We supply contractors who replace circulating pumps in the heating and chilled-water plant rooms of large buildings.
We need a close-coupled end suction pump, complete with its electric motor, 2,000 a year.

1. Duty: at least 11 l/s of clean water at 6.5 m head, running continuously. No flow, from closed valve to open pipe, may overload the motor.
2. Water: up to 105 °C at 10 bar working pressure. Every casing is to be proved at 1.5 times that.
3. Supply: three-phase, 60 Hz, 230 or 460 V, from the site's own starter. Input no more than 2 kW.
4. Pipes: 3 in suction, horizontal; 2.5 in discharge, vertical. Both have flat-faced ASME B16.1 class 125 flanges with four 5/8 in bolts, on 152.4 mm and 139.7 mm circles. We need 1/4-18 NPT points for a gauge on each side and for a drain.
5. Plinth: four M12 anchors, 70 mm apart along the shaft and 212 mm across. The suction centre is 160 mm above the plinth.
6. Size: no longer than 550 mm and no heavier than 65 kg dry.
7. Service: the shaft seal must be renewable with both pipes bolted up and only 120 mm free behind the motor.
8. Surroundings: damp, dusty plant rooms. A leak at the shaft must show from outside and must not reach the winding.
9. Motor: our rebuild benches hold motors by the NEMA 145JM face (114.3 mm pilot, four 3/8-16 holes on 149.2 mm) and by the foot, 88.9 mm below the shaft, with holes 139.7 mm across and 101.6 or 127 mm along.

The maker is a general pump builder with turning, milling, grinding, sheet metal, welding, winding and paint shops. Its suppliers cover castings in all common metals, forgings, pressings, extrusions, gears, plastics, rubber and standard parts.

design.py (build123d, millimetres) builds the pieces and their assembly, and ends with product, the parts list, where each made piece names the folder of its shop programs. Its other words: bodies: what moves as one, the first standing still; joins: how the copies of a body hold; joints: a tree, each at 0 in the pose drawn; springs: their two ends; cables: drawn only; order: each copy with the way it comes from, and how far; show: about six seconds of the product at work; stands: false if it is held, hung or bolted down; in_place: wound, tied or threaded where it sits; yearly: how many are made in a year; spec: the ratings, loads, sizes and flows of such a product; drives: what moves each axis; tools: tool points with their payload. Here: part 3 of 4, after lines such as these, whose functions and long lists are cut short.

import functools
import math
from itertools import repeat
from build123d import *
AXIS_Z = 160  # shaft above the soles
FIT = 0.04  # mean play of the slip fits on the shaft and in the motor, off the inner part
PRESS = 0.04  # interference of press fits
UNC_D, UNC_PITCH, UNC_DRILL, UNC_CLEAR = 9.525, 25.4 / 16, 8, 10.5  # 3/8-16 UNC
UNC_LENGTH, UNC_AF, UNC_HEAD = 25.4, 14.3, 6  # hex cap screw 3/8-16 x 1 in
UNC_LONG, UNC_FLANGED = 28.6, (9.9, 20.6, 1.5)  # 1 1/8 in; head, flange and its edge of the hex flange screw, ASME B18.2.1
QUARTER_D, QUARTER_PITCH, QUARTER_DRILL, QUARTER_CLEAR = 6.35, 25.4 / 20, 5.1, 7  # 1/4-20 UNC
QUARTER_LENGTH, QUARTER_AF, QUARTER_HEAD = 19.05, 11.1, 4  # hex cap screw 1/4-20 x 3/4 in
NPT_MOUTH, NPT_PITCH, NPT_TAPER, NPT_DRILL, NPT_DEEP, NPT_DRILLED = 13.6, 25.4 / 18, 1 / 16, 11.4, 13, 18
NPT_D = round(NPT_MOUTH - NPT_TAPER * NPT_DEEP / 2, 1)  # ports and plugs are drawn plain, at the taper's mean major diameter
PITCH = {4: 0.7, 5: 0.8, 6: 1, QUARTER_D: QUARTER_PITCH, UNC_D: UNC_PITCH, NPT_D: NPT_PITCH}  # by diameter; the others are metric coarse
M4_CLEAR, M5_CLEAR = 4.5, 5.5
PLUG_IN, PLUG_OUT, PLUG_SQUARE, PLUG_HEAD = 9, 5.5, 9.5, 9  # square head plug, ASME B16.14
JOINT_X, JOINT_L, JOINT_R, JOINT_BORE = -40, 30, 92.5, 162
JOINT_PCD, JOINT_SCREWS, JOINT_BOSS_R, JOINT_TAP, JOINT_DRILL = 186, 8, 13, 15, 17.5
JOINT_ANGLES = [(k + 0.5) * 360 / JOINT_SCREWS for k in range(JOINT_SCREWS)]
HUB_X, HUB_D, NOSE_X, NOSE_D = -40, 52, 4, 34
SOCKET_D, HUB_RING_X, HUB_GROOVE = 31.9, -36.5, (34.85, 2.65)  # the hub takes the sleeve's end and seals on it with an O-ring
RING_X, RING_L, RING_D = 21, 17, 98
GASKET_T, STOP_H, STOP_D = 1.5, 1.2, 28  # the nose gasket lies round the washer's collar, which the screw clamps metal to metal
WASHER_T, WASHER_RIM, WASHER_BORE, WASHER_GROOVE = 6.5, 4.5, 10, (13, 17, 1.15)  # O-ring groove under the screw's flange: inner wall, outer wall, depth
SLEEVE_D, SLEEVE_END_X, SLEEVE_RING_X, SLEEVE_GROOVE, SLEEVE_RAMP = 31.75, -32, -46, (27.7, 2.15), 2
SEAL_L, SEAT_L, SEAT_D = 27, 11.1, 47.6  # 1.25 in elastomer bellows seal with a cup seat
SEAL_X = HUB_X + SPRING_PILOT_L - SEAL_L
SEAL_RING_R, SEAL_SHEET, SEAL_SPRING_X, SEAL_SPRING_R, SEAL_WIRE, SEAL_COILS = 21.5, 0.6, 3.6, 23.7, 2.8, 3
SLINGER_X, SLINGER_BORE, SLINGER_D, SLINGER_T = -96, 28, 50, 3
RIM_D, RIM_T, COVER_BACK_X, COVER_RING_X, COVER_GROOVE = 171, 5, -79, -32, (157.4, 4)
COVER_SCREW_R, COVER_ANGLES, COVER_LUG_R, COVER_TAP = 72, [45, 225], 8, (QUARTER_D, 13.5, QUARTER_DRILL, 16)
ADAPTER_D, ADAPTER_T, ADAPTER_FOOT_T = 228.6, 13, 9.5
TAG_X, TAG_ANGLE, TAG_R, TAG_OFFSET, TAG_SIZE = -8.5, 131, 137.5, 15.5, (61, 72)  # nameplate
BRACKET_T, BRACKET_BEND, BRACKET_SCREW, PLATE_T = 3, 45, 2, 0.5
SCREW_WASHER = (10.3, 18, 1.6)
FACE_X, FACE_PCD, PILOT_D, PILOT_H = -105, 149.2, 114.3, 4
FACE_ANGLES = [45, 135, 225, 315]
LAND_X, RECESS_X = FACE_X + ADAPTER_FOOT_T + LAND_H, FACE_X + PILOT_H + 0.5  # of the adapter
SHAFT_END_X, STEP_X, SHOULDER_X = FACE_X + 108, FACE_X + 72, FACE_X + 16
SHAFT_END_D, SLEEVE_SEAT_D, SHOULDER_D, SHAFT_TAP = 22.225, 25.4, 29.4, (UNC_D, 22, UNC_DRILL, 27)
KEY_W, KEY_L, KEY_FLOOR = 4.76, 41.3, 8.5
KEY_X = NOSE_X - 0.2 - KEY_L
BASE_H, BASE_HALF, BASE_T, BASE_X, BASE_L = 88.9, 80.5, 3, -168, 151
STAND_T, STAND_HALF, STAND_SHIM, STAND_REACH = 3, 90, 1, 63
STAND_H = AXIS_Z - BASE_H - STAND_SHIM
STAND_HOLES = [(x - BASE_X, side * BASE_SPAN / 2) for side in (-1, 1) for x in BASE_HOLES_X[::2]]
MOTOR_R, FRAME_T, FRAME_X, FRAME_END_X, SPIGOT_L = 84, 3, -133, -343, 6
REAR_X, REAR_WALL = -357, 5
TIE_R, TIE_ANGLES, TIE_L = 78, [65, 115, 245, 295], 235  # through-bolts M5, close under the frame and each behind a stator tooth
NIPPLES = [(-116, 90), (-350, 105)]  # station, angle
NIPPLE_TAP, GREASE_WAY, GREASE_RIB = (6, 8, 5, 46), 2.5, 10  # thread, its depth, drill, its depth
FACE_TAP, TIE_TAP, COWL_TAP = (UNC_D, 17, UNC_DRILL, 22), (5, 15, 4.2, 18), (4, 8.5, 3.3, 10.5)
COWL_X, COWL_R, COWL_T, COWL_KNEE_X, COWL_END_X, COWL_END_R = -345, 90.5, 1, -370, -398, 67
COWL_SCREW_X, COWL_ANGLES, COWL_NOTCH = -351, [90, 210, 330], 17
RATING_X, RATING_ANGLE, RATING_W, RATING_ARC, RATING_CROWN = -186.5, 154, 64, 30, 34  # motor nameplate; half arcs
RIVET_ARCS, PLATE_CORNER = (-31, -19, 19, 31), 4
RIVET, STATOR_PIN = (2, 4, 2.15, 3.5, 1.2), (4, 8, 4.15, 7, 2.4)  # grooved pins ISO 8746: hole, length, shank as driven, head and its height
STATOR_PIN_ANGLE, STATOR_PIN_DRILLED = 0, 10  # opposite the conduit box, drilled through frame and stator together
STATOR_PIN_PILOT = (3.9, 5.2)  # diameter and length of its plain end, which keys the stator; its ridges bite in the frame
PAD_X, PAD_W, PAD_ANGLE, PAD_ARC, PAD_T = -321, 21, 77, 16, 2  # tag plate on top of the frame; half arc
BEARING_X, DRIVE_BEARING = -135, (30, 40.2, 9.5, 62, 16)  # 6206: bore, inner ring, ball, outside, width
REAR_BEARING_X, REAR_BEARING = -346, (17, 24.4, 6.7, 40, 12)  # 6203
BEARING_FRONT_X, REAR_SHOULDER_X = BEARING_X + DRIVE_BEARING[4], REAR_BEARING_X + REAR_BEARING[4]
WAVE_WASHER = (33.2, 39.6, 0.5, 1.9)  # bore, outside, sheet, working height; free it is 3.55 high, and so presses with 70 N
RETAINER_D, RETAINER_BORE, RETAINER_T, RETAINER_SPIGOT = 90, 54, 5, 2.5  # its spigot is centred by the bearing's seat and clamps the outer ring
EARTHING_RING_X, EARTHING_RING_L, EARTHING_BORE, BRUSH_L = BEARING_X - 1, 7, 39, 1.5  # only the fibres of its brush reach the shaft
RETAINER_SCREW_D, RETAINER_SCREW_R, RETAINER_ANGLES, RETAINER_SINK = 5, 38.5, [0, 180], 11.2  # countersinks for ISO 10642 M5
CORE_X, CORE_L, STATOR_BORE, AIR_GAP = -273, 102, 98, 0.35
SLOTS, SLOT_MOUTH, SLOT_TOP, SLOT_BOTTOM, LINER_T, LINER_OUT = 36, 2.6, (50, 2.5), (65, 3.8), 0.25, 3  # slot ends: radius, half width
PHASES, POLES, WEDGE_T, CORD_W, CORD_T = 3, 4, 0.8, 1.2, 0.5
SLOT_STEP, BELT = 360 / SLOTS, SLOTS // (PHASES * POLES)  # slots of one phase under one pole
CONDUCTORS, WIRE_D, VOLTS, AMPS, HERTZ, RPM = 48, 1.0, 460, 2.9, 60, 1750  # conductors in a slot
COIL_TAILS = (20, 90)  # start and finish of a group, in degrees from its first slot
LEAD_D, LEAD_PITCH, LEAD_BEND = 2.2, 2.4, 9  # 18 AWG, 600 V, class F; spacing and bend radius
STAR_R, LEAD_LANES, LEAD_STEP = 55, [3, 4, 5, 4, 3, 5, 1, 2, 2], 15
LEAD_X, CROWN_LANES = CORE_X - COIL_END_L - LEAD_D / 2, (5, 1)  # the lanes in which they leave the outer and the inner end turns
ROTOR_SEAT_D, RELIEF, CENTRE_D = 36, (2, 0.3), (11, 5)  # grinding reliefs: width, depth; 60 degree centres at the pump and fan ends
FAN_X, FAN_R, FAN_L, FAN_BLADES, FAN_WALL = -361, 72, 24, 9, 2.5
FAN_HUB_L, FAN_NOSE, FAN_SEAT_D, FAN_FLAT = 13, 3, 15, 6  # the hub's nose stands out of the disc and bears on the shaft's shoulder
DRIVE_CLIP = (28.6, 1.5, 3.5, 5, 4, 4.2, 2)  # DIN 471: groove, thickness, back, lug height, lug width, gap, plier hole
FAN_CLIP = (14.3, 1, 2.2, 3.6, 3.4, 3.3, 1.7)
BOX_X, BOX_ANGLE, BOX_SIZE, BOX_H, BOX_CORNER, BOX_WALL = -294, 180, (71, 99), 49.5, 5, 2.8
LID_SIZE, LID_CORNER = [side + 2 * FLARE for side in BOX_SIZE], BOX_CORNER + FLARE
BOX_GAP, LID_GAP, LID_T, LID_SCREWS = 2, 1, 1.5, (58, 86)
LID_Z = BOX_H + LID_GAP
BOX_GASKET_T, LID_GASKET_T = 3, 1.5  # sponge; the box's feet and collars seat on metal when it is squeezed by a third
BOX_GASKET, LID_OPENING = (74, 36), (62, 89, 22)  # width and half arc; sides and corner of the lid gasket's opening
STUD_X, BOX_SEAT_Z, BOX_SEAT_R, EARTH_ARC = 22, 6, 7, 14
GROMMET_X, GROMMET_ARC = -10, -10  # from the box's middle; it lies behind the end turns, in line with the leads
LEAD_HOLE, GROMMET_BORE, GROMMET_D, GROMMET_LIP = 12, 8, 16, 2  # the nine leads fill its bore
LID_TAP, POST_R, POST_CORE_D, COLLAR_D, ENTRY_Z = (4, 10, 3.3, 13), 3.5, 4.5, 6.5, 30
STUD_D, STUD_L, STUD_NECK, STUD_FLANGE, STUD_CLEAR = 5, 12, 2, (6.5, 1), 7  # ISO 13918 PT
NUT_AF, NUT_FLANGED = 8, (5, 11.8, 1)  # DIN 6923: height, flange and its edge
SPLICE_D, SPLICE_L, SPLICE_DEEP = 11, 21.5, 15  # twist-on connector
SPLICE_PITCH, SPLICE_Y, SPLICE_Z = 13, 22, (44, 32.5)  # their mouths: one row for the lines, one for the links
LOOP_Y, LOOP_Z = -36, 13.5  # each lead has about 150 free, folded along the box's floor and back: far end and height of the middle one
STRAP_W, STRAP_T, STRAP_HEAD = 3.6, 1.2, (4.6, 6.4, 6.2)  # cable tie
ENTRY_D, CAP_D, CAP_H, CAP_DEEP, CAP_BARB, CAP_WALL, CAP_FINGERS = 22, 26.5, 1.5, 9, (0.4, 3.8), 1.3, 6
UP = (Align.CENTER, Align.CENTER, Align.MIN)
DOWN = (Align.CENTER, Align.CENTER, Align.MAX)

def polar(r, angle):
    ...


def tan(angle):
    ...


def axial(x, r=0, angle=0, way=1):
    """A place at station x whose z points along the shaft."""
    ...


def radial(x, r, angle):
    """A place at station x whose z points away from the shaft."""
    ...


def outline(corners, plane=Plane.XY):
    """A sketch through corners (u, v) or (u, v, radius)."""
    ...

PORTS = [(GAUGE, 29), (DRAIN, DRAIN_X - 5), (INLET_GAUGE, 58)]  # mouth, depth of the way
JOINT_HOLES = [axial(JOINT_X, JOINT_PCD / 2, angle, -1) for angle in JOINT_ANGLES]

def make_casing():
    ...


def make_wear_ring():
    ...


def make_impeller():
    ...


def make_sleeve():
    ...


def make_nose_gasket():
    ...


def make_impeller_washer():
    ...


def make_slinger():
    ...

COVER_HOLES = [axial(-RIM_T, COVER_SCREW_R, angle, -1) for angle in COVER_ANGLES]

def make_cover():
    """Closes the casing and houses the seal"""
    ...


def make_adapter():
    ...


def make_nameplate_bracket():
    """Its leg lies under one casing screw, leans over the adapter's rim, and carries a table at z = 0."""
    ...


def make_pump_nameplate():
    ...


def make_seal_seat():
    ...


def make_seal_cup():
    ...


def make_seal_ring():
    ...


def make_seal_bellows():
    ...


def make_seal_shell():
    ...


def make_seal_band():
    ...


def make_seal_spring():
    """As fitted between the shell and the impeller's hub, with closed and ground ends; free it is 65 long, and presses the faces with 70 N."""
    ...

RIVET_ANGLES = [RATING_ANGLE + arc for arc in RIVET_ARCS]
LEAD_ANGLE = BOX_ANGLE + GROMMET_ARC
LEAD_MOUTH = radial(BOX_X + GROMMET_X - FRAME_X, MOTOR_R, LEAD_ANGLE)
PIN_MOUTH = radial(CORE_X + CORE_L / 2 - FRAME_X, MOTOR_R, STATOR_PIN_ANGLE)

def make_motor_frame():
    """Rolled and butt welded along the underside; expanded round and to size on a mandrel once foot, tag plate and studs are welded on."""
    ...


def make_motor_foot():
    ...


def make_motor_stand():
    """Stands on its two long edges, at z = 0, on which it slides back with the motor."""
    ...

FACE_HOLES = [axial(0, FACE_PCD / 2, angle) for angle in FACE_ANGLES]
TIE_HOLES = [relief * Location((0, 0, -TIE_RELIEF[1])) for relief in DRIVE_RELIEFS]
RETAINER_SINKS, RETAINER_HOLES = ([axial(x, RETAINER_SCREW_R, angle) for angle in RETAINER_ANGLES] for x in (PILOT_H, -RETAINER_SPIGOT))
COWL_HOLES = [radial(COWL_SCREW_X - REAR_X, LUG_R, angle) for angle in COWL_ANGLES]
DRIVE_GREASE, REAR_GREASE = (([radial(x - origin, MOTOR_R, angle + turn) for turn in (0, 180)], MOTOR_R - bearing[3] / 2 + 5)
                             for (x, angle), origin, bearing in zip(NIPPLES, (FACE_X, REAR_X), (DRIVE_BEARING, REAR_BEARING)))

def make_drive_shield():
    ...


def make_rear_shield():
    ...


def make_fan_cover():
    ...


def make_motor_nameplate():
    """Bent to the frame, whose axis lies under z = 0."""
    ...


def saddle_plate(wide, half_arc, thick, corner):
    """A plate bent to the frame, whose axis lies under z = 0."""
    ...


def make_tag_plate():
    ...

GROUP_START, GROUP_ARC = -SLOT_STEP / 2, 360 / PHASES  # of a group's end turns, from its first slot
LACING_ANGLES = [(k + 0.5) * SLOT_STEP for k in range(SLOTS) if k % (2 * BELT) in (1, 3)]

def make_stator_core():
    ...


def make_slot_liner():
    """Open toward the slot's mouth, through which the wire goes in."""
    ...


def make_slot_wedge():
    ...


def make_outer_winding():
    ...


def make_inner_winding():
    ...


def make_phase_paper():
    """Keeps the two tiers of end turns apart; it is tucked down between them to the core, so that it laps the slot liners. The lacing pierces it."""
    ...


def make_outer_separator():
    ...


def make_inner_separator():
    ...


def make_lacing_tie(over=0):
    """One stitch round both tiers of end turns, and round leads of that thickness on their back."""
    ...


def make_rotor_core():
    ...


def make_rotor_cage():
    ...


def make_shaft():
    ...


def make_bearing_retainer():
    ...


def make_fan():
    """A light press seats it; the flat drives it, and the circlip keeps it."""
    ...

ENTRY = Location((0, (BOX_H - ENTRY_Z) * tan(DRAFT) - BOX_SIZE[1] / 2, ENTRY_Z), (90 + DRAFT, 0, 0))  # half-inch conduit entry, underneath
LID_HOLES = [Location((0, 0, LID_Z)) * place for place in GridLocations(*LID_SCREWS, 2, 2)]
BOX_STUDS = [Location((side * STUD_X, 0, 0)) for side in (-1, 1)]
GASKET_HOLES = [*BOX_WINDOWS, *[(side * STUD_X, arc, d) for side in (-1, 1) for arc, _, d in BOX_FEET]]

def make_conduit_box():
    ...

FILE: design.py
def make_box_gasket():
    with BuildPart() as gasket:
        add(saddle_plate(*BOX_GASKET, BOX_GASKET_T, BOX_CORNER))
        for x, arc, d in GASKET_HOLES:
            for r in (MOTOR_R - BOX_GASKET_T, MOTOR_R + 2 * BOX_GASKET_T):  # punched flat, the holes fan out over the frame's curve
                with BuildSketch(Pos(0, 0, -MOTOR_R) * radial(x, r, 90 + arc)):
                    Ellipse(d / 2, d / 2 * r / (MOTOR_R + BOX_GASKET_T / 2))
            loft(mode=Mode.SUBTRACT)
    return gasket.part


def make_lid_gasket():
    with BuildPart() as gasket:
        with BuildSketch():
            RectangleRounded(*LID_SIZE, LID_CORNER)
            RectangleRounded(*LID_OPENING, mode=Mode.SUBTRACT)
            with GridLocations(*LID_SCREWS, 2, 2):
                Circle(COLLAR_D / 2, mode=Mode.SUBTRACT)
        extrude(amount=LID_GASKET_T)
    return gasket.part


def make_box_lid():
    with BuildPart() as lid:
        with BuildSketch():
            RectangleRounded(*LID_SIZE, LID_CORNER)
            with GridLocations(*LID_SCREWS, 2, 2):
                Circle(M4_CLEAR / 2, mode=Mode.SUBTRACT)
        extrude(amount=LID_T)
    return lid.part


# ---------------------------------------------------------------- standard parts, along z

def shank(d, length):
    with BuildPart() as pin:
        Cylinder(d / 2, length, align=DOWN)
        chamfer(pin.edges().sort_by(Axis.Z)[0], min(0.12 * d, 0.6))
    return pin.part


def make_hex_screw(d, length, across, head):
    with BuildPart() as screw:
        with BuildSketch():
            RegularPolygon(across / 2, 6, major_radius=False)
        extrude(amount=head)
        revolve(outline([(0, 0), (across, 0), (across, head - across / 2 * tan(30)), (across / 2 - 0.2, head), (0, head)], Plane.XZ), mode=Mode.INTERSECT)
        add(shank(d, length))
    return screw.part


def flanged_hexagon(across, high, flange, edge):
    with BuildPart() as head:
        with BuildSketch():
            RegularPolygon(across / 2, 6, major_radius=False)
        extrude(amount=high)
        revolve(outline([(0, 0), (across, 0), (across, high - across / 2 * tan(30)), (across / 2 - 0.2, high), (0, high)], Plane.XZ), mode=Mode.INTERSECT)
        revolve(outline([(0, 0), (flange / 2, 0), (flange / 2, edge), (0, edge + flange / 2 * tan(20))], Plane.XZ))
    return head.part


def make_flange_screw():
    with BuildPart() as screw:
        add([flanged_hexagon(UNC_AF, *UNC_FLANGED), shank(UNC_D, UNC_LENGTH)])
    return screw.part


def make_flange_nut(across=NUT_AF, flanged=NUT_FLANGED, d=STUD_D):
    """Without the teeth under its flange"""
    with BuildPart() as nut:
        add(flanged_hexagon(across, *flanged))
        Hole(d / 2)
    return nut.part


def make_weld_stud():
    (flange, thick), crest, root = STUD_FLANGE, STUD_D / 2, STUD_D / 2 - PITCH[STUD_D] / 3
    with BuildPart() as stud:
        revolve(outline([(0, 0), (flange / 2, 0), (flange / 2, thick), (root, thick), (root, STUD_NECK), (crest, STUD_NECK), (crest, STUD_L), (0, STUD_L)], Plane.XZ))
        chamfer(stud.edges().sort_by(Axis.Z)[-1], 0.5)
    return stud.part


def make_socket_screw(d, length, head_d, head, key, crown):
    with BuildPart() as screw:
        revolve(outline([(0, 0), (head_d / 2, 0), (head_d / 2, head, crown), (0, head)], Plane.XZ))
        with BuildSketch(Plane.XY.offset(head)):
            RegularPolygon(key / 2, 6, major_radius=False)
        extrude(amount=-0.55 * head, mode=Mode.SUBTRACT)
        add(shank(d, length))
    return screw.part


def make_countersunk_screw(d, length, head_d, key):
    with BuildPart() as screw:
        Cone(d / 2, head_d / 2, (head_d - d) / 2, align=DOWN)
        add(shank(d, length))
        with BuildSketch():
            RegularPolygon(key / 2, 6, major_radius=False)
        extrude(amount=-0.4 * d, mode=Mode.SUBTRACT)
    return screw.part


def make_grooved_pin(length, d, head_d, head):
    """Its shank is drawn plain, without the grooves and ridges"""
    with BuildPart() as pin:
        revolve(outline([(0, 0), (head_d / 2, 0), (head_d / 2, head, head - 0.1), (0, head)], Plane.XZ))
        add(shank(d, length))
    return pin.part


def make_stator_pin():
    (_, length, *driven), (pilot_d, pilot_l) = STATOR_PIN, STATOR_PIN_PILOT
    with BuildPart() as pin:
        add(make_grooved_pin(length - pilot_l, *driven))
        add(shank(pilot_d, length))
    return pin.part


def make_ring(bore, outside, high):
    with BuildPart() as plain:
        Cylinder(outside / 2, high, align=UP)
        Cylinder(bore / 2, high, align=UP, mode=Mode.SUBTRACT)
    return plain.part


def make_bearing_inner(bore, land, ball, outside, wide):
    with BuildPart() as inner:
        add(make_ring(bore, land, wide))
        with Locations((0, 0, wide / 2)):
            Torus((bore + outside) / 4, (ball + FIT) / 2, mode=Mode.SUBTRACT)  # raceway
    return inner.part


def make_bearing_outer(bore, land, ball, outside, wide):
    with BuildPart() as outer:
        add(make_ring(land + 0.6, outside, wide))
        with Locations((0, 0, wide / 2)):
            Torus((bore + outside) / 4, ball / 2)  # the row of balls
    return outer.part


def make_o_ring(bore, cord):
    with BuildPart() as rubber:
        Torus((bore + cord) / 2, cord / 2)
    return rubber.part

def make_key():
    with BuildPart() as key:
        Box(KEY_L, KEY_W, KEY_W, align=(Align.MIN, Align.CENTER, Align.MIN))
    return key.part


def make_pipe_plug():
    with BuildPart() as plug:
        Cylinder(NPT_D / 2, PLUG_OUT, align=UP)
        add(shank(NPT_D, PLUG_IN))
        with BuildSketch(Plane.XY.offset(PLUG_OUT)):
            RectangleRounded(PLUG_SQUARE, PLUG_SQUARE, 1.2)
        extrude(amount=PLUG_HEAD)
        chamfer(plug.edges().group_by(Axis.Z)[-1], 0.6)
    return plug.part


def make_grease_nipple():
    with BuildPart() as nipple:
        add(shank(6, 5.5))
        with BuildSketch():
            RegularPolygon(3.5, 6, major_radius=False, rotation=30)
        extrude(amount=3)
        revolve(outline([(0, 3), (3, 3), (2.45, 4.4), (2.45, 5.8), (3.25, 6.8), (3.25, 7.9), (1.6, 10.5), (0, 10.5)], Plane.XZ))
        with Locations((0, 0, 3)):
            Cylinder(1.25, 8.5, align=DOWN, mode=Mode.SUBTRACT)
    return nipple.part


def make_circlip(groove, thick, back, lug, wide, gap, hole):
    inner, across = groove / 2, (gap + wide) / 2
    with BuildPart() as clip:
        with BuildSketch():
            with Locations((0, 0.2 * back)):
                Circle(inner + 0.8 * back)
            with Locations((-across, -0.6 * inner), (across, -0.6 * inner)):
                Rectangle(wide, inner + lug, align=(Align.CENTER, Align.MAX))
            Circle(inner + lug, mode=Mode.INTERSECT)
            Circle(inner, mode=Mode.SUBTRACT)
            Rectangle(gap, inner + 2 * lug, align=(Align.CENTER, Align.MAX), mode=Mode.SUBTRACT)
            down = math.sqrt((inner + lug - hole) ** 2 - across ** 2)
            with Locations((-across, -down), (across, -down)):
                Circle(hole / 2, mode=Mode.SUBTRACT)
        extrude(amount=thick)
    return clip.part


def make_wave_washer():
    bore, outside, sheet, high = WAVE_WASHER
    wave = (high - sheet) / 2
    rims = [Edge.make_spline([(*polar(d / 2, angle), wave + polar(wave, 3 * angle)[0]) for angle in range(0, 360, 10)], periodic=True) for d in (bore, outside)]
    with BuildPart() as washer:
        extrude(Face.make_surface_from_curves(*rims), amount=sheet, dir=(0, 0, 1))
    return washer.part


def make_grommet():
    lip = [(GROMMET_BORE / 2, GROMMET_LIP, 0.4), (GROMMET_D / 2, GROMMET_LIP, 0.8), (GROMMET_D / 2, 0, 0.8), (LEAD_HOLE / 2, 0)]
    with BuildPart() as grommet:
        revolve(outline([*lip, *[(r, -FRAME_T - z, *rest) for r, z, *rest in lip[::-1]]], Plane.XZ))
    return grommet.part


def make_cable_tie():
    """Drawn tight round the leads behind the grommet, it takes a pull on them to the frame; its tail is cut off."""
    with BuildPart() as tie:
        add(make_ring(GROMMET_BORE, GROMMET_BORE + 2 * STRAP_T, STRAP_W))
        with Locations((-(GROMMET_BORE + STRAP_T + STRAP_HEAD[0]) / 2, 0, STRAP_W / 2)):
            Box(*STRAP_HEAD)  # without its ratchet
    return tie.part


def make_wire_connector():
    """Its mouth is at z = 0; the coned spring that grips the wires is not drawn"""
    skirt = SPLICE_D / 2
    with BuildPart() as cap:
        revolve(outline([(skirt - 1, 0), (skirt, 0), (skirt, 5), (skirt - 2, SPLICE_L, 1.5), (0, SPLICE_L), (0, SPLICE_DEEP), (LEAD_D, SPLICE_DEEP)], Plane.XZ))
    return cap.part


def make_entry_plug():
    neck, (barb, ramp), bore = ENTRY_D / 2 - 0.05, CAP_BARB, ENTRY_D / 2 - CAP_WALL
    with BuildPart() as plug:
        revolve(outline([(0, CAP_H), (CAP_D / 2, CAP_H, 1), (CAP_D / 2, 0), (neck, 0), (neck, -0.4), (ENTRY_D / 2 + barb, -ramp), (neck - 0.5, -CAP_DEEP),
                         (bore, -CAP_DEEP), (bore, 0), (0, 0)], Plane.XZ))
        with Locations((0, 0, -0.8)), PolarLocations(ENTRY_D / 2, CAP_FINGERS):  # slots between the fingers
            Box(ENTRY_D / 2, 2, CAP_DEEP, align=DOWN, mode=Mode.SUBTRACT)
    return plug.part


# ---------------------------------------------------------------- assembly

SHAFT = Location((0, 0, AXIS_Z))
BOX = SHAFT * radial(BOX_X, MOTOR_R, BOX_ANGLE)
TAG = SHAFT * radial(TAG_X, TAG_R, TAG_ANGLE) * Location((0, TAG_OFFSET, 0))
GROMMET = SHAFT * Pos(FRAME_X, 0, 0) * LEAD_MOUTH
STRAP_Z = -FRAME_T - GROMMET_LIP - (STRAP_HEAD[2] + STRAP_W) / 2  # the cable tie's head lies on the grommet
EARTH = SHAFT * radial(BOX_X, MOTOR_R, BOX_ANGLE + EARTH_ARC)
SPLICES = [BOX * Location((SPLICE_PITCH * (phase - 1), SPLICE_Y, z), (-90, 0, 0)) for z in SPLICE_Z for phase in range(PHASES)]
BRACKET_ANGLE = JOINT_ANGLES[BRACKET_SCREW]
SCREW_ANGLES = [angle for angle in JOINT_ANGLES if angle != BRACKET_ANGLE]
GASKET_SINK = (GASKET_T - STOP_H) / 2
CORE_ENDS = [Location((CORE_L, 0, 0)), Location((0, 0, 0), (0, 180, 0))]
PHASE_ANGLES = [0, 240, 120]  # first slots of the outer groups of U, V and W


def station(x, angle=0):
    return Location((x, 0, AXIS_Z), (angle, 0, 0))


if __name__ == "__main__":
    cap_screw, liner, plug = make_hex_screw(UNC_D, UNC_LENGTH, UNC_AF, UNC_HEAD), make_slot_liner(), make_pipe_plug()
    washer, nipple, pin, tie_bolt = make_ring(*SCREW_WASHER), make_grease_nipple(), make_grooved_pin(*RIVET[1:]), make_hex_screw(5, TIE_L, 8, 3.5)
    retainer_screw, cowl_screw, lid_screw = make_countersunk_screw(RETAINER_SCREW_D, 45, RETAINER_SINK, 3), make_hex_screw(4, 8, 7, 2.8), make_socket_screw(4, 10, 7.6, 2.2, 2.5, 1.9)
    outer_winding, inner_winding, wedge, paper, tie = make_outer_winding(), make_inner_winding(), make_slot_wedge(), make_phase_paper(), make_lacing_tie()
    stud, nut, connector, relief_plug = make_weld_stud(), make_flange_nut(), make_wire_connector(), make_socket_screw(6, 6, 10.5, 3.3, 4, 2.8)
    cover_screw, outer_separator, inner_separator = make_hex_screw(QUARTER_D, QUARTER_LENGTH, QUARTER_AF, QUARTER_HEAD), make_outer_separator(), make_inner_separator()
    lead_tie = make_lacing_tie(LEAD_D)
    stand_screw, stand_nut, stand_shim = make_hex_screw(8, 20, 13, 5.3), make_flange_nut(13, (8, 17.9, 1.5), 8), make_ring(8.1, 14, STAND_SHIM)
    assembly = Compound(children=[
        station(0) * make_casing(),  # Casing-1
        station(RING_X) * make_wear_ring(),  # Wear ring-1
        *[SHAFT * mouth * plug for mouth, _ in PORTS],  # Pipe plug
        station(HUB_X) * make_impeller(),  # Impeller-1
        Location((KEY_X, 0, AXIS_Z + KEY_FLOOR)) * make_key(),  # Key-1
        SHAFT * axial(HUB_RING_X) * make_o_ring(31.5, 2),  # Hub O-ring-1
        station(NOSE_X - GASKET_SINK) * make_nose_gasket(),  # Nose gasket-1
        station(NOSE_X) * make_impeller_washer(),  # Impeller washer-1
        SHAFT * axial(NOSE_X + WASHER_T - WASHER_GROOVE[2] / 2) * make_o_ring(13, 1.5),  # Screw O-ring-1
        SHAFT * axial(NOSE_X + WASHER_T) * make_flange_screw(),  # Impeller screw-1
        station(SHOULDER_X) * make_sleeve(),  # Sleeve-1
        SHAFT * axial(SLEEVE_RING_X) * make_o_ring(25, 1.5),  # Sleeve O-ring-1
        station(SLINGER_X) * make_slinger(),  # Slinger-1
        station(SEAL_X) * make_seal_seat(),  # Seal seat-1
        station(SEAL_X) * make_seal_cup(),  # Seal cup-1
        station(SEAL_X) * make_seal_ring(),  # Seal ring-1
        station(SEAL_X) * make_seal_bellows(),  # Seal bellows-1
        station(SEAL_X) * make_seal_shell(),  # Seal shell-1
        station(SEAL_X) * make_seal_band(),  # Seal band-1
        station(SEAL_X) * make_seal_spring(),  # Seal spring-1
        station(JOINT_X) * make_cover(),  # Cover-1
        SHAFT * axial(COVER_RING_X) * make_o_ring(157, 3),  # Casing O-ring-1
        station(JOINT_X) * make_adapter(),  # Adapter-1
        *[SHAFT * axial(JOINT_X - ADAPTER_T, COVER_SCREW_R, angle, -1) * cover_screw for angle in COVER_ANGLES],  # Cover screw
        *[SHAFT * axial(JOINT_X - ADAPTER_T, JOINT_PCD / 2, angle, -1) * cap_screw for angle in SCREW_ANGLES],  # Casing screw
        SHAFT * axial(JOINT_X - ADAPTER_T - BRACKET_T, JOINT_PCD / 2, BRACKET_ANGLE, -1) * make_hex_screw(UNC_D, UNC_LONG, UNC_AF, UNC_HEAD),  # Bracket screw-1
        *[SHAFT * axial(LAND_X, FACE_PCD / 2, angle) * washer for angle in FACE_ANGLES],  # Motor washer
        *[SHAFT * axial(LAND_X + SCREW_WASHER[2], FACE_PCD / 2, angle) * cap_screw for angle in FACE_ANGLES],  # Motor screw
        TAG * make_nameplate_bracket(),  # Nameplate bracket-1
        TAG * make_pump_nameplate(),  # Pump nameplate-1
        station(FRAME_X) * make_motor_frame(),  # Motor frame-1
        station(BASE_X) * make_motor_foot(),  # Motor foot-1
        Location((BASE_X, 0, 0)) * make_motor_stand(),  # Motor stand-1
        *[Location((BASE_X + x, y, STAND_H)) * stand_shim for x, y in STAND_HOLES],  # Stand shim
        *[Location((BASE_X + x, y, AXIS_Z - BASE_H + BASE_T)) * stand_screw for x, y in STAND_HOLES],  # Stand screw
        *[Location((BASE_X + x, y, STAND_H - STAND_T), (180, 0, 0)) * stand_nut for x, y in STAND_HOLES],  # Stand nut
        SHAFT * radial(PAD_X, MOTOR_R, PAD_ANGLE) * make_tag_plate(),  # Tag plate-1
        SHAFT * radial(RATING_X, MOTOR_R, RATING_ANGLE) * make_motor_nameplate(),  # Motor nameplate-1
        *[SHAFT * radial(RATING_X, MOTOR_R + PLATE_T, angle) * pin for angle in RIVET_ANGLES],  # Drive rivet
        station(CORE_X) * make_stator_core(),  # Stator core-1
        station(FRAME_X) * PIN_MOUTH * make_stator_pin(),  # Stator pin-1
        *[station(CORE_X, k * SLOT_STEP) * liner for k in range(SLOTS)],  # Slot liner
        *[station(CORE_X, angle) * outer_winding for angle in PHASE_ANGLES],  # Outer winding
        *[station(CORE_X, angle + 180) * inner_winding for angle in PHASE_ANGLES],  # Inner winding
        *[station(CORE_X, k * SLOT_STEP) * wedge for k in range(SLOTS)],  # Slot wedge
        *[station(CORE_X, GROUP_START) * end * paper for end in CORE_ENDS],  # Phase paper
        *[station(CORE_X, angle + GROUP_START) * end * outer_separator for end in CORE_ENDS for angle in PHASE_ANGLES],  # Outer separator
        *[station(CORE_X, angle + GROUP_START + 180) * end * inner_separator for end in CORE_ENDS for angle in PHASE_ANGLES],  # Inner separator
        *[station(CORE_X, angle) * CORE_ENDS[0] * tie for angle in LACING_ANGLES],  # Lacing tie
        *[station(CORE_X, angle) * CORE_ENDS[1] * lead_tie for angle in LACING_ANGLES],  # Lead tie
        station(FACE_X) * make_shaft(),  # Shaft-1
        station(CORE_X) * make_rotor_core(),  # Rotor core-1
        station(CORE_X) * make_rotor_cage(),  # Rotor cage-1
        SHAFT * axial(BEARING_X) * make_bearing_inner(*DRIVE_BEARING),  # Drive bearing inner-1
        SHAFT * axial(BEARING_X) * make_bearing_outer(*DRIVE_BEARING),  # Drive bearing outer-1
        SHAFT * axial(BEARING_FRONT_X) * make_circlip(*DRIVE_CLIP),  # Bearing circlip-1
        station(BEARING_X) * make_bearing_retainer(),  # Bearing retainer-1
        SHAFT * axial(EARTHING_RING_X, way=-1) * make_ring(EARTHING_BORE, RETAINER_BORE + 2 * PRESS, EARTHING_RING_L),  # Earthing ring-1
        SHAFT * axial(EARTHING_RING_X - (EARTHING_RING_L + BRUSH_L) / 2) * make_ring(ROTOR_SEAT_D - 0.4, EARTHING_BORE, BRUSH_L),  # Earthing brush-1
        *[SHAFT * axial(FACE_X + PILOT_H, RETAINER_SCREW_R, angle) * retainer_screw for angle in RETAINER_ANGLES],  # Retainer screw
        SHAFT * axial(REAR_BEARING_X) * make_bearing_inner(*REAR_BEARING),  # Rear bearing inner-1
        SHAFT * axial(REAR_BEARING_X) * make_bearing_outer(*REAR_BEARING),  # Rear bearing outer-1
        SHAFT * axial(REAR_BEARING_X - WAVE_WASHER[3]) * make_wave_washer(),  # Wave washer-1
        station(FACE_X) * make_drive_shield(),  # Drive shield-1
        station(REAR_X) * make_rear_shield(),  # Rear shield-1
        *[SHAFT * axial(REAR_X, TIE_R, angle, -1) * tie_bolt for angle in TIE_ANGLES],  # Through bolt
        *[SHAFT * radial(x, MOTOR_R, angle) * nipple for x, angle in NIPPLES],  # Grease nipple
        *[SHAFT * radial(x, MOTOR_R, angle + 180) * relief_plug for x, angle in NIPPLES],  # Relief plug
        station(FAN_X) * make_fan(),  # Fan-1
        SHAFT * axial(FAN_X - FAN_HUB_L, 0, 90, -1) * make_circlip(*FAN_CLIP),  # Fan circlip-1
        station(COWL_X) * make_fan_cover(),  # Fan cover-1
        *[SHAFT * radial(COWL_SCREW_X, COWL_R, angle) * cowl_screw for angle in COWL_ANGLES],  # Fan cover screw
        GROMMET * make_grommet(),  # Grommet-1
        GROMMET * Location((0, 0, STRAP_Z)) * make_cable_tie(),  # Cable tie-1
        BOX * make_box_gasket(),  # Box gasket-1
        BOX * make_conduit_box(),  # Conduit box-1
        *[BOX * place * stud for place in BOX_STUDS],  # Box stud
        *[BOX * place * Location((0, 0, BOX_SEAT_Z)) * nut for place in BOX_STUDS],  # Box nut
        *[place * connector for place in SPLICES],  # Wire connector
        EARTH * stud,  # Earth stud-1
        EARTH * Location((0, 0, STUD_FLANGE[1])) * make_ring(5.3, 10, 1),  # Earth washer-1
        EARTH * Location((0, 0, STUD_NECK)) * nut,  # Earth nut-1
        BOX * ENTRY * make_entry_plug(),  # Entry plug-1
        BOX * Location((0, 0, (BOX_H + LID_Z - LID_GASKET_T) / 2)) * make_lid_gasket(),  # Lid gasket-1
        BOX * Location((0, 0, LID_Z)) * make_box_lid(),  # Box lid-1
        *[BOX * Location((0, 0, LID_T)) * place * lid_screw for place in LID_HOLES],  # Lid screw
    ])


# ---------------------------------------------------------------- product

GREEN, GREEN_RUBBER, PRIMER = "#3b8b79 paint", "#3b8b79 rubber", "grey paint"
FORWARD, BACKWARD, OUTWARD = [1, 0, 0], [-1, 0, 0], [0, -1, 0]


def copies(name, count):
    return [f"{name}-{k + 1}" for k in range(count)]


def thread(place, d, pitch, deep, male=False):
    return {"male": male, "d": d, "pitch": pitch, "from": list(place.position), "to": list((place * Location((0, 0, -deep))).position)}


def threads(places, d, deep, *_):
    return [thread(place, d, PITCH[d], deep) for place in places]


def made(folder, material, finish, **more):
    return {"folder": folder, "material": material, "finish": finish, **more}


def bought(name, material, finish, grams, **more):
    return {"bought": name, "material": material, "finish": finish, "grams": grams, **more}


def put(names, way, travel):
    return {"put": [names] if isinstance(names, str) else names, "from": way, "travel": travel}


def outward(angle):
    return [0, *polar(1, angle)]


def separators_in(tier):
    """The outer ones are pushed in from outside, and the inner ones, which lie opposite, from the bore."""
    return [put(f"{tier} separator-{k + 1}", outward(angle + GROUP_START), 30) for k, angle in enumerate(PHASE_ANGLES * len(CORE_ENDS))]


def cable_point(place, at, way):
    """A point and a direction of a cable, both given in that place's own axes."""
    point, ahead = ((place * Location(step)).position for step in (Vector(at), Vector(at) + way))
    return ["frame", list(point), list((ahead - point).normalized())]


def tail_angle(tier, phase, end):
    """Where a lead is brazed to the start (end = 0) or the finish of a group; the sleeved joint is tucked into the rear end turns."""
    return (PHASE_ANGLES[phase] + 180 * tier + COIL_TAILS[end]) % 360


def on_end_turns(lane, angle, turn, sunk=0):
    """A point in that lane on the back of the rear end turns; turn is 1 if the lead runs with the angles."""
    return cable_point(SHAFT * axial(LEAD_X, STAR_R + lane * LEAD_PITCH, angle), (0, 0, sunk), (turn, 0, 0))


def laid_round(lane, start, end):
    """A lead's way under the lacing, after one angle and up to another."""
    count = math.ceil(abs(end - start) / LEAD_STEP)
    return [on_end_turns(lane, start + (end - start) * (k + 1) / count, math.copysign(1, end - start)) for k in range(count)]


def lead(k):
    """Lead T1 to T9, from its group under the lacing, through cable tie and grommet, and in a loop to its connector; T7 to T9 share those of T4 to T6."""
    row, phase = divmod(k, PHASES)
    tier, end = divmod(row, 2)
    lane, angle = LEAD_LANES[k], tail_angle(tier, phase, end)
    turn, (u, v) = math.copysign(1, LEAD_ANGLE - angle), (phase - 1, 1 - row)
    spread = (GROMMET_BORE - LEAD_D) / 2 / max(1, math.hypot(u, v))  # eight leads lie round the ninth
    leaves = LEAD_ANGLE - math.degrees((turn * LEAD_BEND + v * spread) / STAR_R)
    x, low, far = GROMMET_X + u * LEAD_PITCH, LOOP_Z - v * LEAD_PITCH, LOOP_Y - v * LEAD_PITCH
    splice, high = SPLICE_PITCH * u, SPLICE_Z[1] + LEAD_D * (1.5 - row) if row else SPLICE_Z[0]
    fold = far + math.hypot(splice - x, high - low) / 2
    return {"d": LEAD_D, "finish": "black rubber", "through": [
        on_end_turns(CROWN_LANES[tier], angle, turn, LEAD_D / 2), *laid_round(lane, angle, leaves),
        *[cable_point(GROMMET, (u * spread, v * spread, z), (0, 0, 1)) for z in (STRAP_Z + STRAP_T, GROMMET_LIP)],
        *[cable_point(BOX, (x, y, low), (0, -1, 0)) for y in (LEAD_PITCH, fold)],
        cable_point(BOX, ((x + splice) / 2, far, (low + high) / 2), (splice - x, 0, high - low)),
        *[cable_point(BOX, (splice, y, high), (0, 1, 0)) for y in (fold, SPLICE_Y, SPLICE_Y + SPLICE_DEEP)]]}


def star_link(phase):
    """From the finish of that phase's inner group under the lacing to the star point, which is tucked in at the finish of the last one's."""
    angle = tail_angle(1, phase, 1)
    arc = (tail_angle(1, PHASES - 1, 1) - angle + 180) % 360 - 180
    start, star = (on_end_turns(0, end, math.copysign(1, arc), LEAD_D / 2) for end in (angle, angle + arc))
    return {"d": LEAD_D, "finish": "white plastic", "through": [start, *laid_round(0, angle, angle + arc)[:-1], star]}


# The group that lies in each slot
WOUND = {((first + 180 * tier + pole) / SLOT_STEP + k) % SLOTS: f"{name} winding-{phase + 1}" for tier, name in enumerate(("Outer", "Inner"))
         for phase, first in enumerate(PHASE_ANGLES) for pole in (0, 360 / POLES) for k in range(BELT)}
CAP_THREAD = [thread(Location(), UNC_D, UNC_PITCH, UNC_LENGTH, True)]
CAP_SCREW = "hex cap screw 3/8-16 UNC x 1 in, grade 5"
SEAL_SEAT = "mechanical seal seat 1.25 in, ceramic in EPDM cup"
SEAL_HEAD = "mechanical seal head 1.25 in, carbon, EPDM bellows, 12 bar, 121 C"
SEAL_HEAD_COPIES = ["Seal ring-1", "Seal bellows-1", "Seal shell-1", "Seal band-1", "Seal spring-1"]
EARTHING_RING = "shaft earthing ring 36 x 54 x 7, carbon fibre brush"
CORD = bought("braided polyester lacing cord 1.2 x 0.5, class F", "polyester cord", "white plastic", 0.06)
STUD = bought("weld stud M5 x 12, ISO 13918 PT, steel 4.8, copper plated", "mild steel S235", "copper plated steel", 1.6,
              threads=[thread(Location((0, 0, STUD_L)), STUD_D, PITCH[STUD_D], STUD_L - STUD_NECK, True)])
NUT = bought("serrated flange nut M5, class 8, zinc plated, DIN 6923", "steel, class 8", "zinc steel", 2.1, threads=threads([Location((0, 0, NUT_FLANGED[0]))], STUD_D, NUT_FLANGED[0]))

product = {
    "name": "Close-coupled end suction pump",
    "yearly": 2000,
    # The iron is grey, class 30 but for the casing. The green is sprayed on the assembled pump, over its screws and gaskets; here each piece has its own coat
    "pieces": {
        "Casing": made("casing", "cast iron GJL-300", GREEN, threads=threads(JOINT_HOLES, UNC_D, JOINT_TAP) + threads([mouth for mouth, _ in PORTS], NPT_D, NPT_DEEP)),
        "Wear ring": made("wear_ring", "bronze CuSn12", "bronze"),
        "Impeller": made("impeller", "phosphor bronze", "bronze"),
        "Nose gasket": made("nose_gasket", "rubber EPDM", "black rubber"),
        "Impeller washer": made("impeller_washer", "stainless steel 316", "stainless steel"),
        "Sleeve": made("sleeve", "stainless steel 316", "stainless steel"),
        "Slinger": made("slinger", "rubber NBR", "black rubber"),
        "Cover": made("cover", "cast iron", GREEN, threads=threads(COVER_HOLES, *COVER_TAP)),
        "Adapter": made("adapter", "cast iron", GREEN),
        "Nameplate bracket": made("nameplate_bracket", "structural steel S355", GREEN),
        "Pump nameplate": made("pump_nameplate", "aluminium 5052-H32", "black paint"),
        "Motor frame": made("motor_frame", "steel DC01", GREEN),
        "Motor foot": made("motor_foot", "steel DC01", GREEN),
        "Motor stand": made("motor_stand", "steel DC01", GREEN),
        "Tag plate": made("tag_plate", "steel DC01", GREEN),
        "Motor nameplate": made("motor_nameplate", "aluminium 5052-H32", "black paint"),
        "Stator core": made("stator_core", "electrical steel M400-50A", "varnished steel"),
        "Outer winding": made("outer_winding", "copper winding", "copper"),
        "Inner winding": made("inner_winding", "copper winding", "copper"),
        "Outer separator": made("outer_separator", "aramid paper", "white plastic"),
        "Inner separator": made("inner_separator", "aramid paper", "white plastic"),
        "Shaft": made("shaft", "steel C45", PRIMER, threads=threads([axial(SHAFT_END_X - FACE_X)], *SHAFT_TAP)),
        "Rotor core": made("rotor_core", "electrical steel M400-50A", PRIMER),
        "Rotor cage": made("rotor_cage", "aluminium A380", "aluminium"),
        "Bearing retainer": made("bearing_retainer", "mild steel S235", "zinc steel", threads=threads(RETAINER_HOLES, RETAINER_SCREW_D, RETAINER_T)),
        "Drive shield": made("drive_shield", "cast iron", GREEN, threads=threads(FACE_HOLES, *FACE_TAP) + threads(TIE_HOLES, *TIE_TAP) + threads(DRIVE_GREASE[0], *NIPPLE_TAP)),
        "Rear shield": made("rear_shield", "cast iron", GREEN, threads=threads(COWL_HOLES, *COWL_TAP) + threads(REAR_GREASE[0], *NIPPLE_TAP)),
        "Fan": made("fan", "PP-GF30", "black plastic"),
        "Fan cover": made("fan_cover", "steel DC01", GREEN),
        "Box gasket": made("box_gasket", "foam", GREEN_RUBBER),  # closed-cell neoprene sponge
        "Conduit box": made("conduit_box", "aluminium A380", GREEN, threads=threads(LID_HOLES, *LID_TAP)),
        "Lid gasket": made("lid_gasket", "foam", GREEN_RUBBER),  # closed-cell neoprene sponge
        "Box lid": made("box_lid", "steel DC01", GREEN),
        "Pipe plug": bought("square head pipe plug 1/4-18 NPT", "steel", GREEN, 24, threads=[thread(Location(), NPT_D, NPT_PITCH, PLUG_IN, True)]),
        "Key": bought("square key 3/16 x 1 5/8 in", "stainless steel 316", "stainless steel", 7),
        "Impeller screw": bought("hex flange screw 3/8-16 UNC x 1 in, stainless, with locking patch", "stainless steel 316", "stainless steel", 28, threads=CAP_THREAD),
        "Casing screw": bought(CAP_SCREW, "steel", GREEN, 21, threads=CAP_THREAD),
        "Bracket screw": bought("hex cap screw 3/8-16 UNC x 1 1/8 in, grade 5", "steel", GREEN, 23, threads=[thread(Location(), UNC_D, UNC_PITCH, UNC_LONG, True)]),
        "Motor screw": bought(CAP_SCREW, "steel", GREEN, 21, threads=CAP_THREAD),
        "Cover screw": bought("hex cap screw 1/4-20 UNC x 3/4 in, grade 5", "steel", GREEN, 7.5, threads=[thread(Location(), QUARTER_D, QUARTER_PITCH, QUARTER_LENGTH, True)]),
        "Motor washer": bought("narrow plain washer 3/8 in", "steel", GREEN, 2),
        "Screw O-ring": {"bought": "ORING 13x1.5", "material": "rubber EPDM"},
        "Hub O-ring": {"bought": "ORING 31.5x2", "material": "rubber EPDM"},
        "Sleeve O-ring": {"bought": "ORING 25x1.5", "material": "rubber EPDM"},
        "Casing O-ring": {"bought": "ORING 157x3", "material": "rubber EPDM"},
        "Seal seat": bought(SEAL_SEAT, "alumina ceramic", "white plastic", 20),
        "Seal cup": bought(SEAL_SEAT, "rubber EPDM", "black rubber", 5),
        "Seal ring": bought(SEAL_HEAD, "carbon graphite", "black plastic", 7),
        "Seal bellows": bought(SEAL_HEAD, "rubber EPDM", "black rubber", 6),
        "Seal shell": bought(SEAL_HEAD, "stainless steel 304", "stainless steel", 14),
        "Seal band": bought(SEAL_HEAD, "stainless steel 304", "stainless steel", 4),
        "Seal spring": bought(SEAL_HEAD, "stainless steel 304", "stainless steel", 32),
        "Drive rivet": bought("grooved pin 2 x 4, round head, steel, ISO 8746", "mild steel", "brass", 0.15),
        "Stator pin": bought("grooved pin 4 x 8, round head, with pilot, steel, ISO 8746", "mild steel", GREEN, 1.2),
        "Slot liner": bought("slot liner, aramid paper 0.25, class F", "aramid paper", "white plastic", 1),
        "Slot wedge": bought("slot wedge, aramid board 0.8, class F", "aramid paper", "#d9c9a0 plastic", 0.3),
        "Phase paper": bought("phase insulation strip, aramid paper 0.25 x 35, class F", "aramid paper", "white plastic", 3.2, flexible=True),
        "Lacing tie": CORD,
        "Lead tie": CORD,
        # Each bearing has one shield, toward the winding
        "Drive bearing inner": {"bought": "BEARING 6206"},
        "Drive bearing outer": {"bought": "BEARING 6206"},
        "Rear bearing inner": {"bought": "BEARING 6203"},
        "Rear bearing outer": {"bought": "BEARING 6203"},
        "Bearing circlip": bought("shaft circlip DIN 471 30 x 1.5, groove 28.6 x 1.6", "spring steel", "blackened spring steel", 3.2, flexible=True),
        "Fan circlip": bought("shaft circlip DIN 471 15 x 1, groove 14.3 x 1.1", "spring steel", "blackened spring steel", 0.7, flexible=True),
        "Earthing ring": bought(EARTHING_RING, "aluminium", "aluminium", 20),
        "Earthing brush": bought(EARTHING_RING, "carbon fibre bristles", "black plastic", 0.2, flexible=True),  # its fibres, which bend on a bare track of the shaft, are one ring
        "Wave washer": bought("wave spring washer for bearing 6203, 39.6 x 33.2 x 0.5, 70 N", "spring steel", "bright steel", 1.4, flexible=True),
        "Retainer screw": {"bought": "ISO10642 M5x45"},
        "Through bolt": bought(f"hex head motor through bolt M5 x {TIE_L}", "steel", "zinc steel", 36, threads=[thread(Location((0, 0, 20 - TIE_L)), 5, 0.8, 20, True)]),
        "Grease nipple": bought("grease nipple M6, DIN 71412 A, straight", "zinc steel", GREEN, 3.1, threads=[thread(Location(), 6, 1, 5.5, True)]),
        "Relief plug": {"bought": "ISO7380 M6x6", "finish": GREEN},
        "Fan cover screw": {"bought": "ISO4017 M4x8", "finish": GREEN},
        "Lid screw": {"bought": "ISO7380 M4x10", "finish": GREEN},
        "Stand screw": {"bought": "ISO4017 M8x20", "finish": GREEN},
        "Stand nut": bought("serrated flange nut M8, class 8, zinc plated, DIN 6923", "steel, class 8", "zinc steel", 8, threads=[thread(Location((0, 0, 8)), 8, 1.25, 8)]),
        "Stand shim": bought("steel shim rings 8 x 14, 1 mm in all", "steel", "zinc steel", 0.8),
        "Box stud": STUD,
        "Box nut": NUT,

        "Earth stud": STUD,
        "Earth washer": {"bought": "ISO7089 M5"},
        "Earth nut": NUT,
        "Grommet": bought("rubber grommet for a 12 mm hole, 12 x 8, 3 mm panel", "rubber", "black rubber", 1, flexible=True),
        "Cable tie": bought("cable tie 3.6 x 140, heat-stabilised nylon, 180 N, 125 C", "pa66", "white plastic", 0.3, flexible=True),
        "Entry plug": bought("hole plug 22 mm, flat head 26.5, panel 0.8 to 3.2", "pa66", "black plastic", 1.55),
        "Wire connector": bought("twist-on wire connector, 22 to 14 AWG, 600 V, 105 C", "PP V0 with steel spring", "orange plastic", 1.2),
    },
    "bodies": {
        "frame": ["Casing-1"],
        "rotor": ["Shaft-1", "Rotor core-1", "Rotor cage-1", "Drive bearing inner-1", "Rear bearing inner-1", "Bearing circlip-1", "Fan-1", "Fan circlip-1", "Slinger-1",
                  "Sleeve-1", "Sleeve O-ring-1", "Key-1", "Hub O-ring-1", "Impeller-1", "Nose gasket-1", "Impeller washer-1", "Screw O-ring-1", "Impeller screw-1", *SEAL_HEAD_COPIES],
    },
    "joins": [
        ["Wear ring-1", "Casing-1", "press"],
        ["Seal cup-1", "Cover-1", "press"],
        ["Seal bellows-1", "Sleeve-1", "press"],
        ["Slinger-1", "Shaft-1", "press"],
        ["Pump nameplate-1", "Nameplate bracket-1", "glue"],
        *[[stud, "Motor frame-1", "weld"] for stud in (*copies("Box stud", 2), "Earth stud-1")],
        ["Motor foot-1", "Motor frame-1", "weld"],  # spot welds
        ["Tag plate-1", "Motor frame-1", "weld"],  # spot welds
        *[[rivet, "Motor frame-1", "press"] for rivet in copies("Drive rivet", len(RIVET_ARCS))],
        ["Stator core-1", "Motor frame-1", "press"],
        ["Stator pin-1", "Motor frame-1", "press"],
        # What bonds the stator's insulation is its varnish
        *[[f"Slot liner-{k + 1}", other, "glue"] for k in range(SLOTS) for other in ("Stator core-1", WOUND[k], f"Slot wedge-{k + 1}")],
        *[[paper, group, "glue"] for paper in copies("Phase paper", len(CORE_ENDS)) for group in sorted(set(WOUND.values()))],
        *[[f"{tier} separator-{k + 1}", f"{tier} winding-{(k + side) % PHASES + 1}", "glue"] for tier in ("Outer", "Inner") for k in range(2 * PHASES) for side in (0, 1)],
        *[[f"{name}-{k + 1}", f"Outer winding-{phase + 1}", "tie"] for name in ("Lacing tie", "Lead tie") for k, angle in enumerate(LACING_ANGLES)
          for phase, first in enumerate(PHASE_ANGLES) if first < angle < first + 360 / PHASES],
        ["Rotor cage-1", "Rotor core-1", "overmould"],  # cast through the slots
        ["Rotor core-1", "Shaft-1", "press"],  # shrunk on hot
        ["Drive bearing inner-1", "Shaft-1", "press"],
        ["Rear bearing inner-1", "Shaft-1", "press"],
        ["Fan-1", "Shaft-1", "press"],
        ["Earthing ring-1", "Bearing retainer-1", "press"],
        ["Entry plug-1", "Conduit box-1", "snap"],
    ],
    "joints": [{"name": "shaft", "type": "hinge", "on": "frame", "moves": "rotor", "at": [BEARING_X + DRIVE_BEARING[4] / 2, 0, AXIS_Z], "axis": FORWARD}],
    "springs": [{"copy": "Seal spring-1", "from": ["rotor", [SEAL_X + SEAL_SPRING_X, 0, AXIS_Z]], "to": ["rotor", [SEAL_X + SEAL_L, 0, AXIS_Z]]}],
    "drives": [{"joint": "shaft", "by": ["Stator core-1", "Rotor core-1"], "rated": 8.1, "peak": 24, "speed": RPM * 6, "brake": False}],
    "tools": [{"on": "Impeller-1", "at": [0, 0, AXIS_Z], "payload_kg": 12}],  # no payload, but the water's radial thrust of 120 N at shut-off
    # Supply: 460 V, three-phase, 60 Hz, 2.9 A from the site's starter, which holds isolator, fuses, contactor, overload relay and stop button.
    # Its conduit takes the entry plug's place; L1, L2, L3 go into wire connectors 1 to 3, and the earth wire's lug on the frame's own stud.
    # Motor: T1, T2, T3 run from connectors 1 to 3 to the outer groups, and T4, T5, T6 from these to connectors 4 to 6;
    # T7, T8, T9 run from there to the inner groups, whose finishes two links join in a star.
    # For 230 V and 5.8 A, T7, T8, T9 join T1, T2, T3, and T4, T5, T6 each other. The nuts' teeth bond the box to the frame, and its screws the lid.
    "cables": [*[lead(k) for k in range(3 * PHASES)], *[star_link(phase) for phase in range(PHASES - 1)]],
    # Torques in N m: casing, bracket and motor screws 30, impeller and stand screws 15, cover screws 8, M5 3, M4 1.2. Retainer and fan cover screws get thread lock.
    "order": [
        {"group": "stator", "steps": [
            {"put": ["Stator core-1"]},
            put(copies("Slot liner", SLOTS), BACKWARD, 110),
            *[{"put": [group], "in_place": "wound"} for group in copies("Outer winding", PHASES)],
            *separators_in("Outer"),
            {"put": copies("Phase paper", len(CORE_ENDS)), "in_place": "wound"},  # an open strip, laid round inside the outer end turns and tucked in
            *[{"put": [group], "in_place": "wound"} for group in copies("Inner winding", PHASES)],
            *separators_in("Inner"),
            put(copies("Slot wedge", SLOTS), BACKWARD, 135),
            {"put": copies("Lacing tie", len(LACING_ANGLES)), "in_place": "tied"},
            {"put": copies("Lead tie", len(LACING_ANGLES)), "in_place": "tied"}]},  # over the brazed leads, star links and star point; then the stator is varnished
        {"group": "cage rotor", "steps": [
            {"put": ["Rotor core-1"]},
            put("Rotor cage-1", FORWARD, 150)]},  # it goes into the raw stack as melt, in the die; then the bore is ground
        {"group": "retainer", "steps": [
            {"put": ["Bearing retainer-1"]},
            put(["Earthing ring-1", "Earthing brush-1"], BACKWARD, 10)]},
        {"group": "rotor", "steps": [
            {"put": ["Shaft-1"]},
            put("@cage rotor", BACKWARD, 250),  # then the air gap face is ground between the shaft's centres, and the whole rotor is primed and balanced to G2.5
            put("@retainer", FORWARD, 150),
            put(["Drive bearing inner-1", "Drive bearing outer-1"], FORWARD, 145),
            put("Bearing circlip-1", FORWARD, 130),
            put(["Rear bearing inner-1", "Rear bearing outer-1"], BACKWARD, 60),
            put("Drive shield-1", FORWARD, 150),
            put(copies("Retainer screw", 2), FORWARD, 50)]},
        {"group": "cover", "steps": [
            {"put": ["Cover-1"]},
            put(["Seal seat-1", "Seal cup-1"], FORWARD, 60),
            put("Casing O-ring-1", FORWARD, 25)]},
        {"group": "sleeve", "steps": [
            {"put": ["Sleeve-1"]},
            put("Sleeve O-ring-1", FORWARD, 20)]},
        {"group": "impeller", "steps": [
            {"put": ["Impeller-1"]},
            put("Hub O-ring-1", BACKWARD, 10)]},
        {"group": "pull-out unit", "steps": [
            {"put": ["Motor frame-1"]},
            put("Motor foot-1", [0, 0, -1], 30),
            put("Tag plate-1", outward(PAD_ANGLE), 20),
            put(copies("Box stud", 2), OUTWARD, 10),
            put("Earth stud-1", outward(BOX_ANGLE + EARTH_ARC), 10),  # then the weldment is expanded to size, turned at its ends and drilled
            put("@stator", FORWARD, 185),  # to the press's depth stop, where it is drilled for its pin
            put("Stator pin-1", outward(STATOR_PIN_ANGLE), 15),
            put("Motor nameplate-1", outward(RATING_ANGLE), 30),
            *[put(f"Drive rivet-{k + 1}", outward(angle), 10) for k, angle in enumerate(RIVET_ANGLES)],
            put("Grommet-1", outward(LEAD_ANGLE), 10),
            {"put": ["Cable tie-1"], "in_place": "tied"},  # from the frame's open end, once the leads are through
            put("@rotor", FORWARD, 260),
            put("Wave washer-1", BACKWARD, 50),
            put("Rear shield-1", BACKWARD, 60),
            put(copies("Through bolt", 4), BACKWARD, TIE_L + 5),
            *[put(f"{name}-{k + 1}", outward(angle + turn), 15) for name, turn in (("Grease nipple", 0), ("Relief plug", 180)) for k, (_, angle) in enumerate(NIPPLES)],
            put("Fan-1", BACKWARD, 30),
            put("Fan circlip-1", BACKWARD, 15),
            put("Fan cover-1", BACKWARD, 55),
            *[put(f"Fan cover screw-{k + 1}", outward(angle), 15) for k, angle in enumerate(COWL_ANGLES)],
            put("Box gasket-1", OUTWARD, 30),
            put("Conduit box-1", OUTWARD, 30),
            put(copies("Box nut", 2), OUTWARD, 50),
            put("Earth washer-1", outward(BOX_ANGLE + EARTH_ARC), 60),
            put("Earth nut-1", outward(BOX_ANGLE + EARTH_ARC), 60),
            put(copies("Wire connector", len(SPLICES)), OUTWARD, 45),  # twisted on outside the box and folded in
            put("Entry plug-1", [0, 0, -1], 15),
            put("Lid gasket-1", OUTWARD, 10),
            put("Box lid-1", OUTWARD, 10),
            put(copies("Lid screw", 4), OUTWARD, 15),
            put(copies("Stand shim", len(STAND_HOLES)), [0, 0, -1], 20),  # picked on a flat table, so that the stand bears without lifting the casing's feet
            put("Motor stand-1", [0, 0, -1], 90),
            *[{"put": [f"Stand screw-{k + 1}"], "path": [[0, 0, 21], [0, math.copysign(55, y), 0]]} for k, (_, y) in enumerate(STAND_HOLES)],
            put(copies("Stand nut", len(STAND_HOLES)), [0, 0, -1], 80),
            put("Slinger-1", FORWARD, 105),
            put("@sleeve", FORWARD, 100),
            put("Adapter-1", FORWARD, 115),
            *[{"put": [f"{name}-{k + 1}"], "path": [[lift, 0, 0], [0, *polar(55, angle)]]}
              for name, lift in (("Motor washer", 5), ("Motor screw", UNC_LENGTH + 2)) for k, angle in enumerate(FACE_ANGLES)],
            put("@cover", FORWARD, 85),
            *[{"put": [f"Cover screw-{k + 1}"], "path": [[-QUARTER_LENGTH - 1, 0, 0], [0, *polar(55, angle)]]} for k, angle in enumerate(COVER_ANGLES)],
            put("Key-1", FORWARD, 45),
            put(SEAL_HEAD_COPIES, FORWARD, 70),
            put("@impeller", FORWARD, 50),  # its pilot enters the free spring in plain sight, before the hub reaches the shaft
            put("Nose gasket-1", FORWARD, 45),
            put("Impeller washer-1", FORWARD, 45),
            put("Screw O-ring-1", FORWARD, 40),
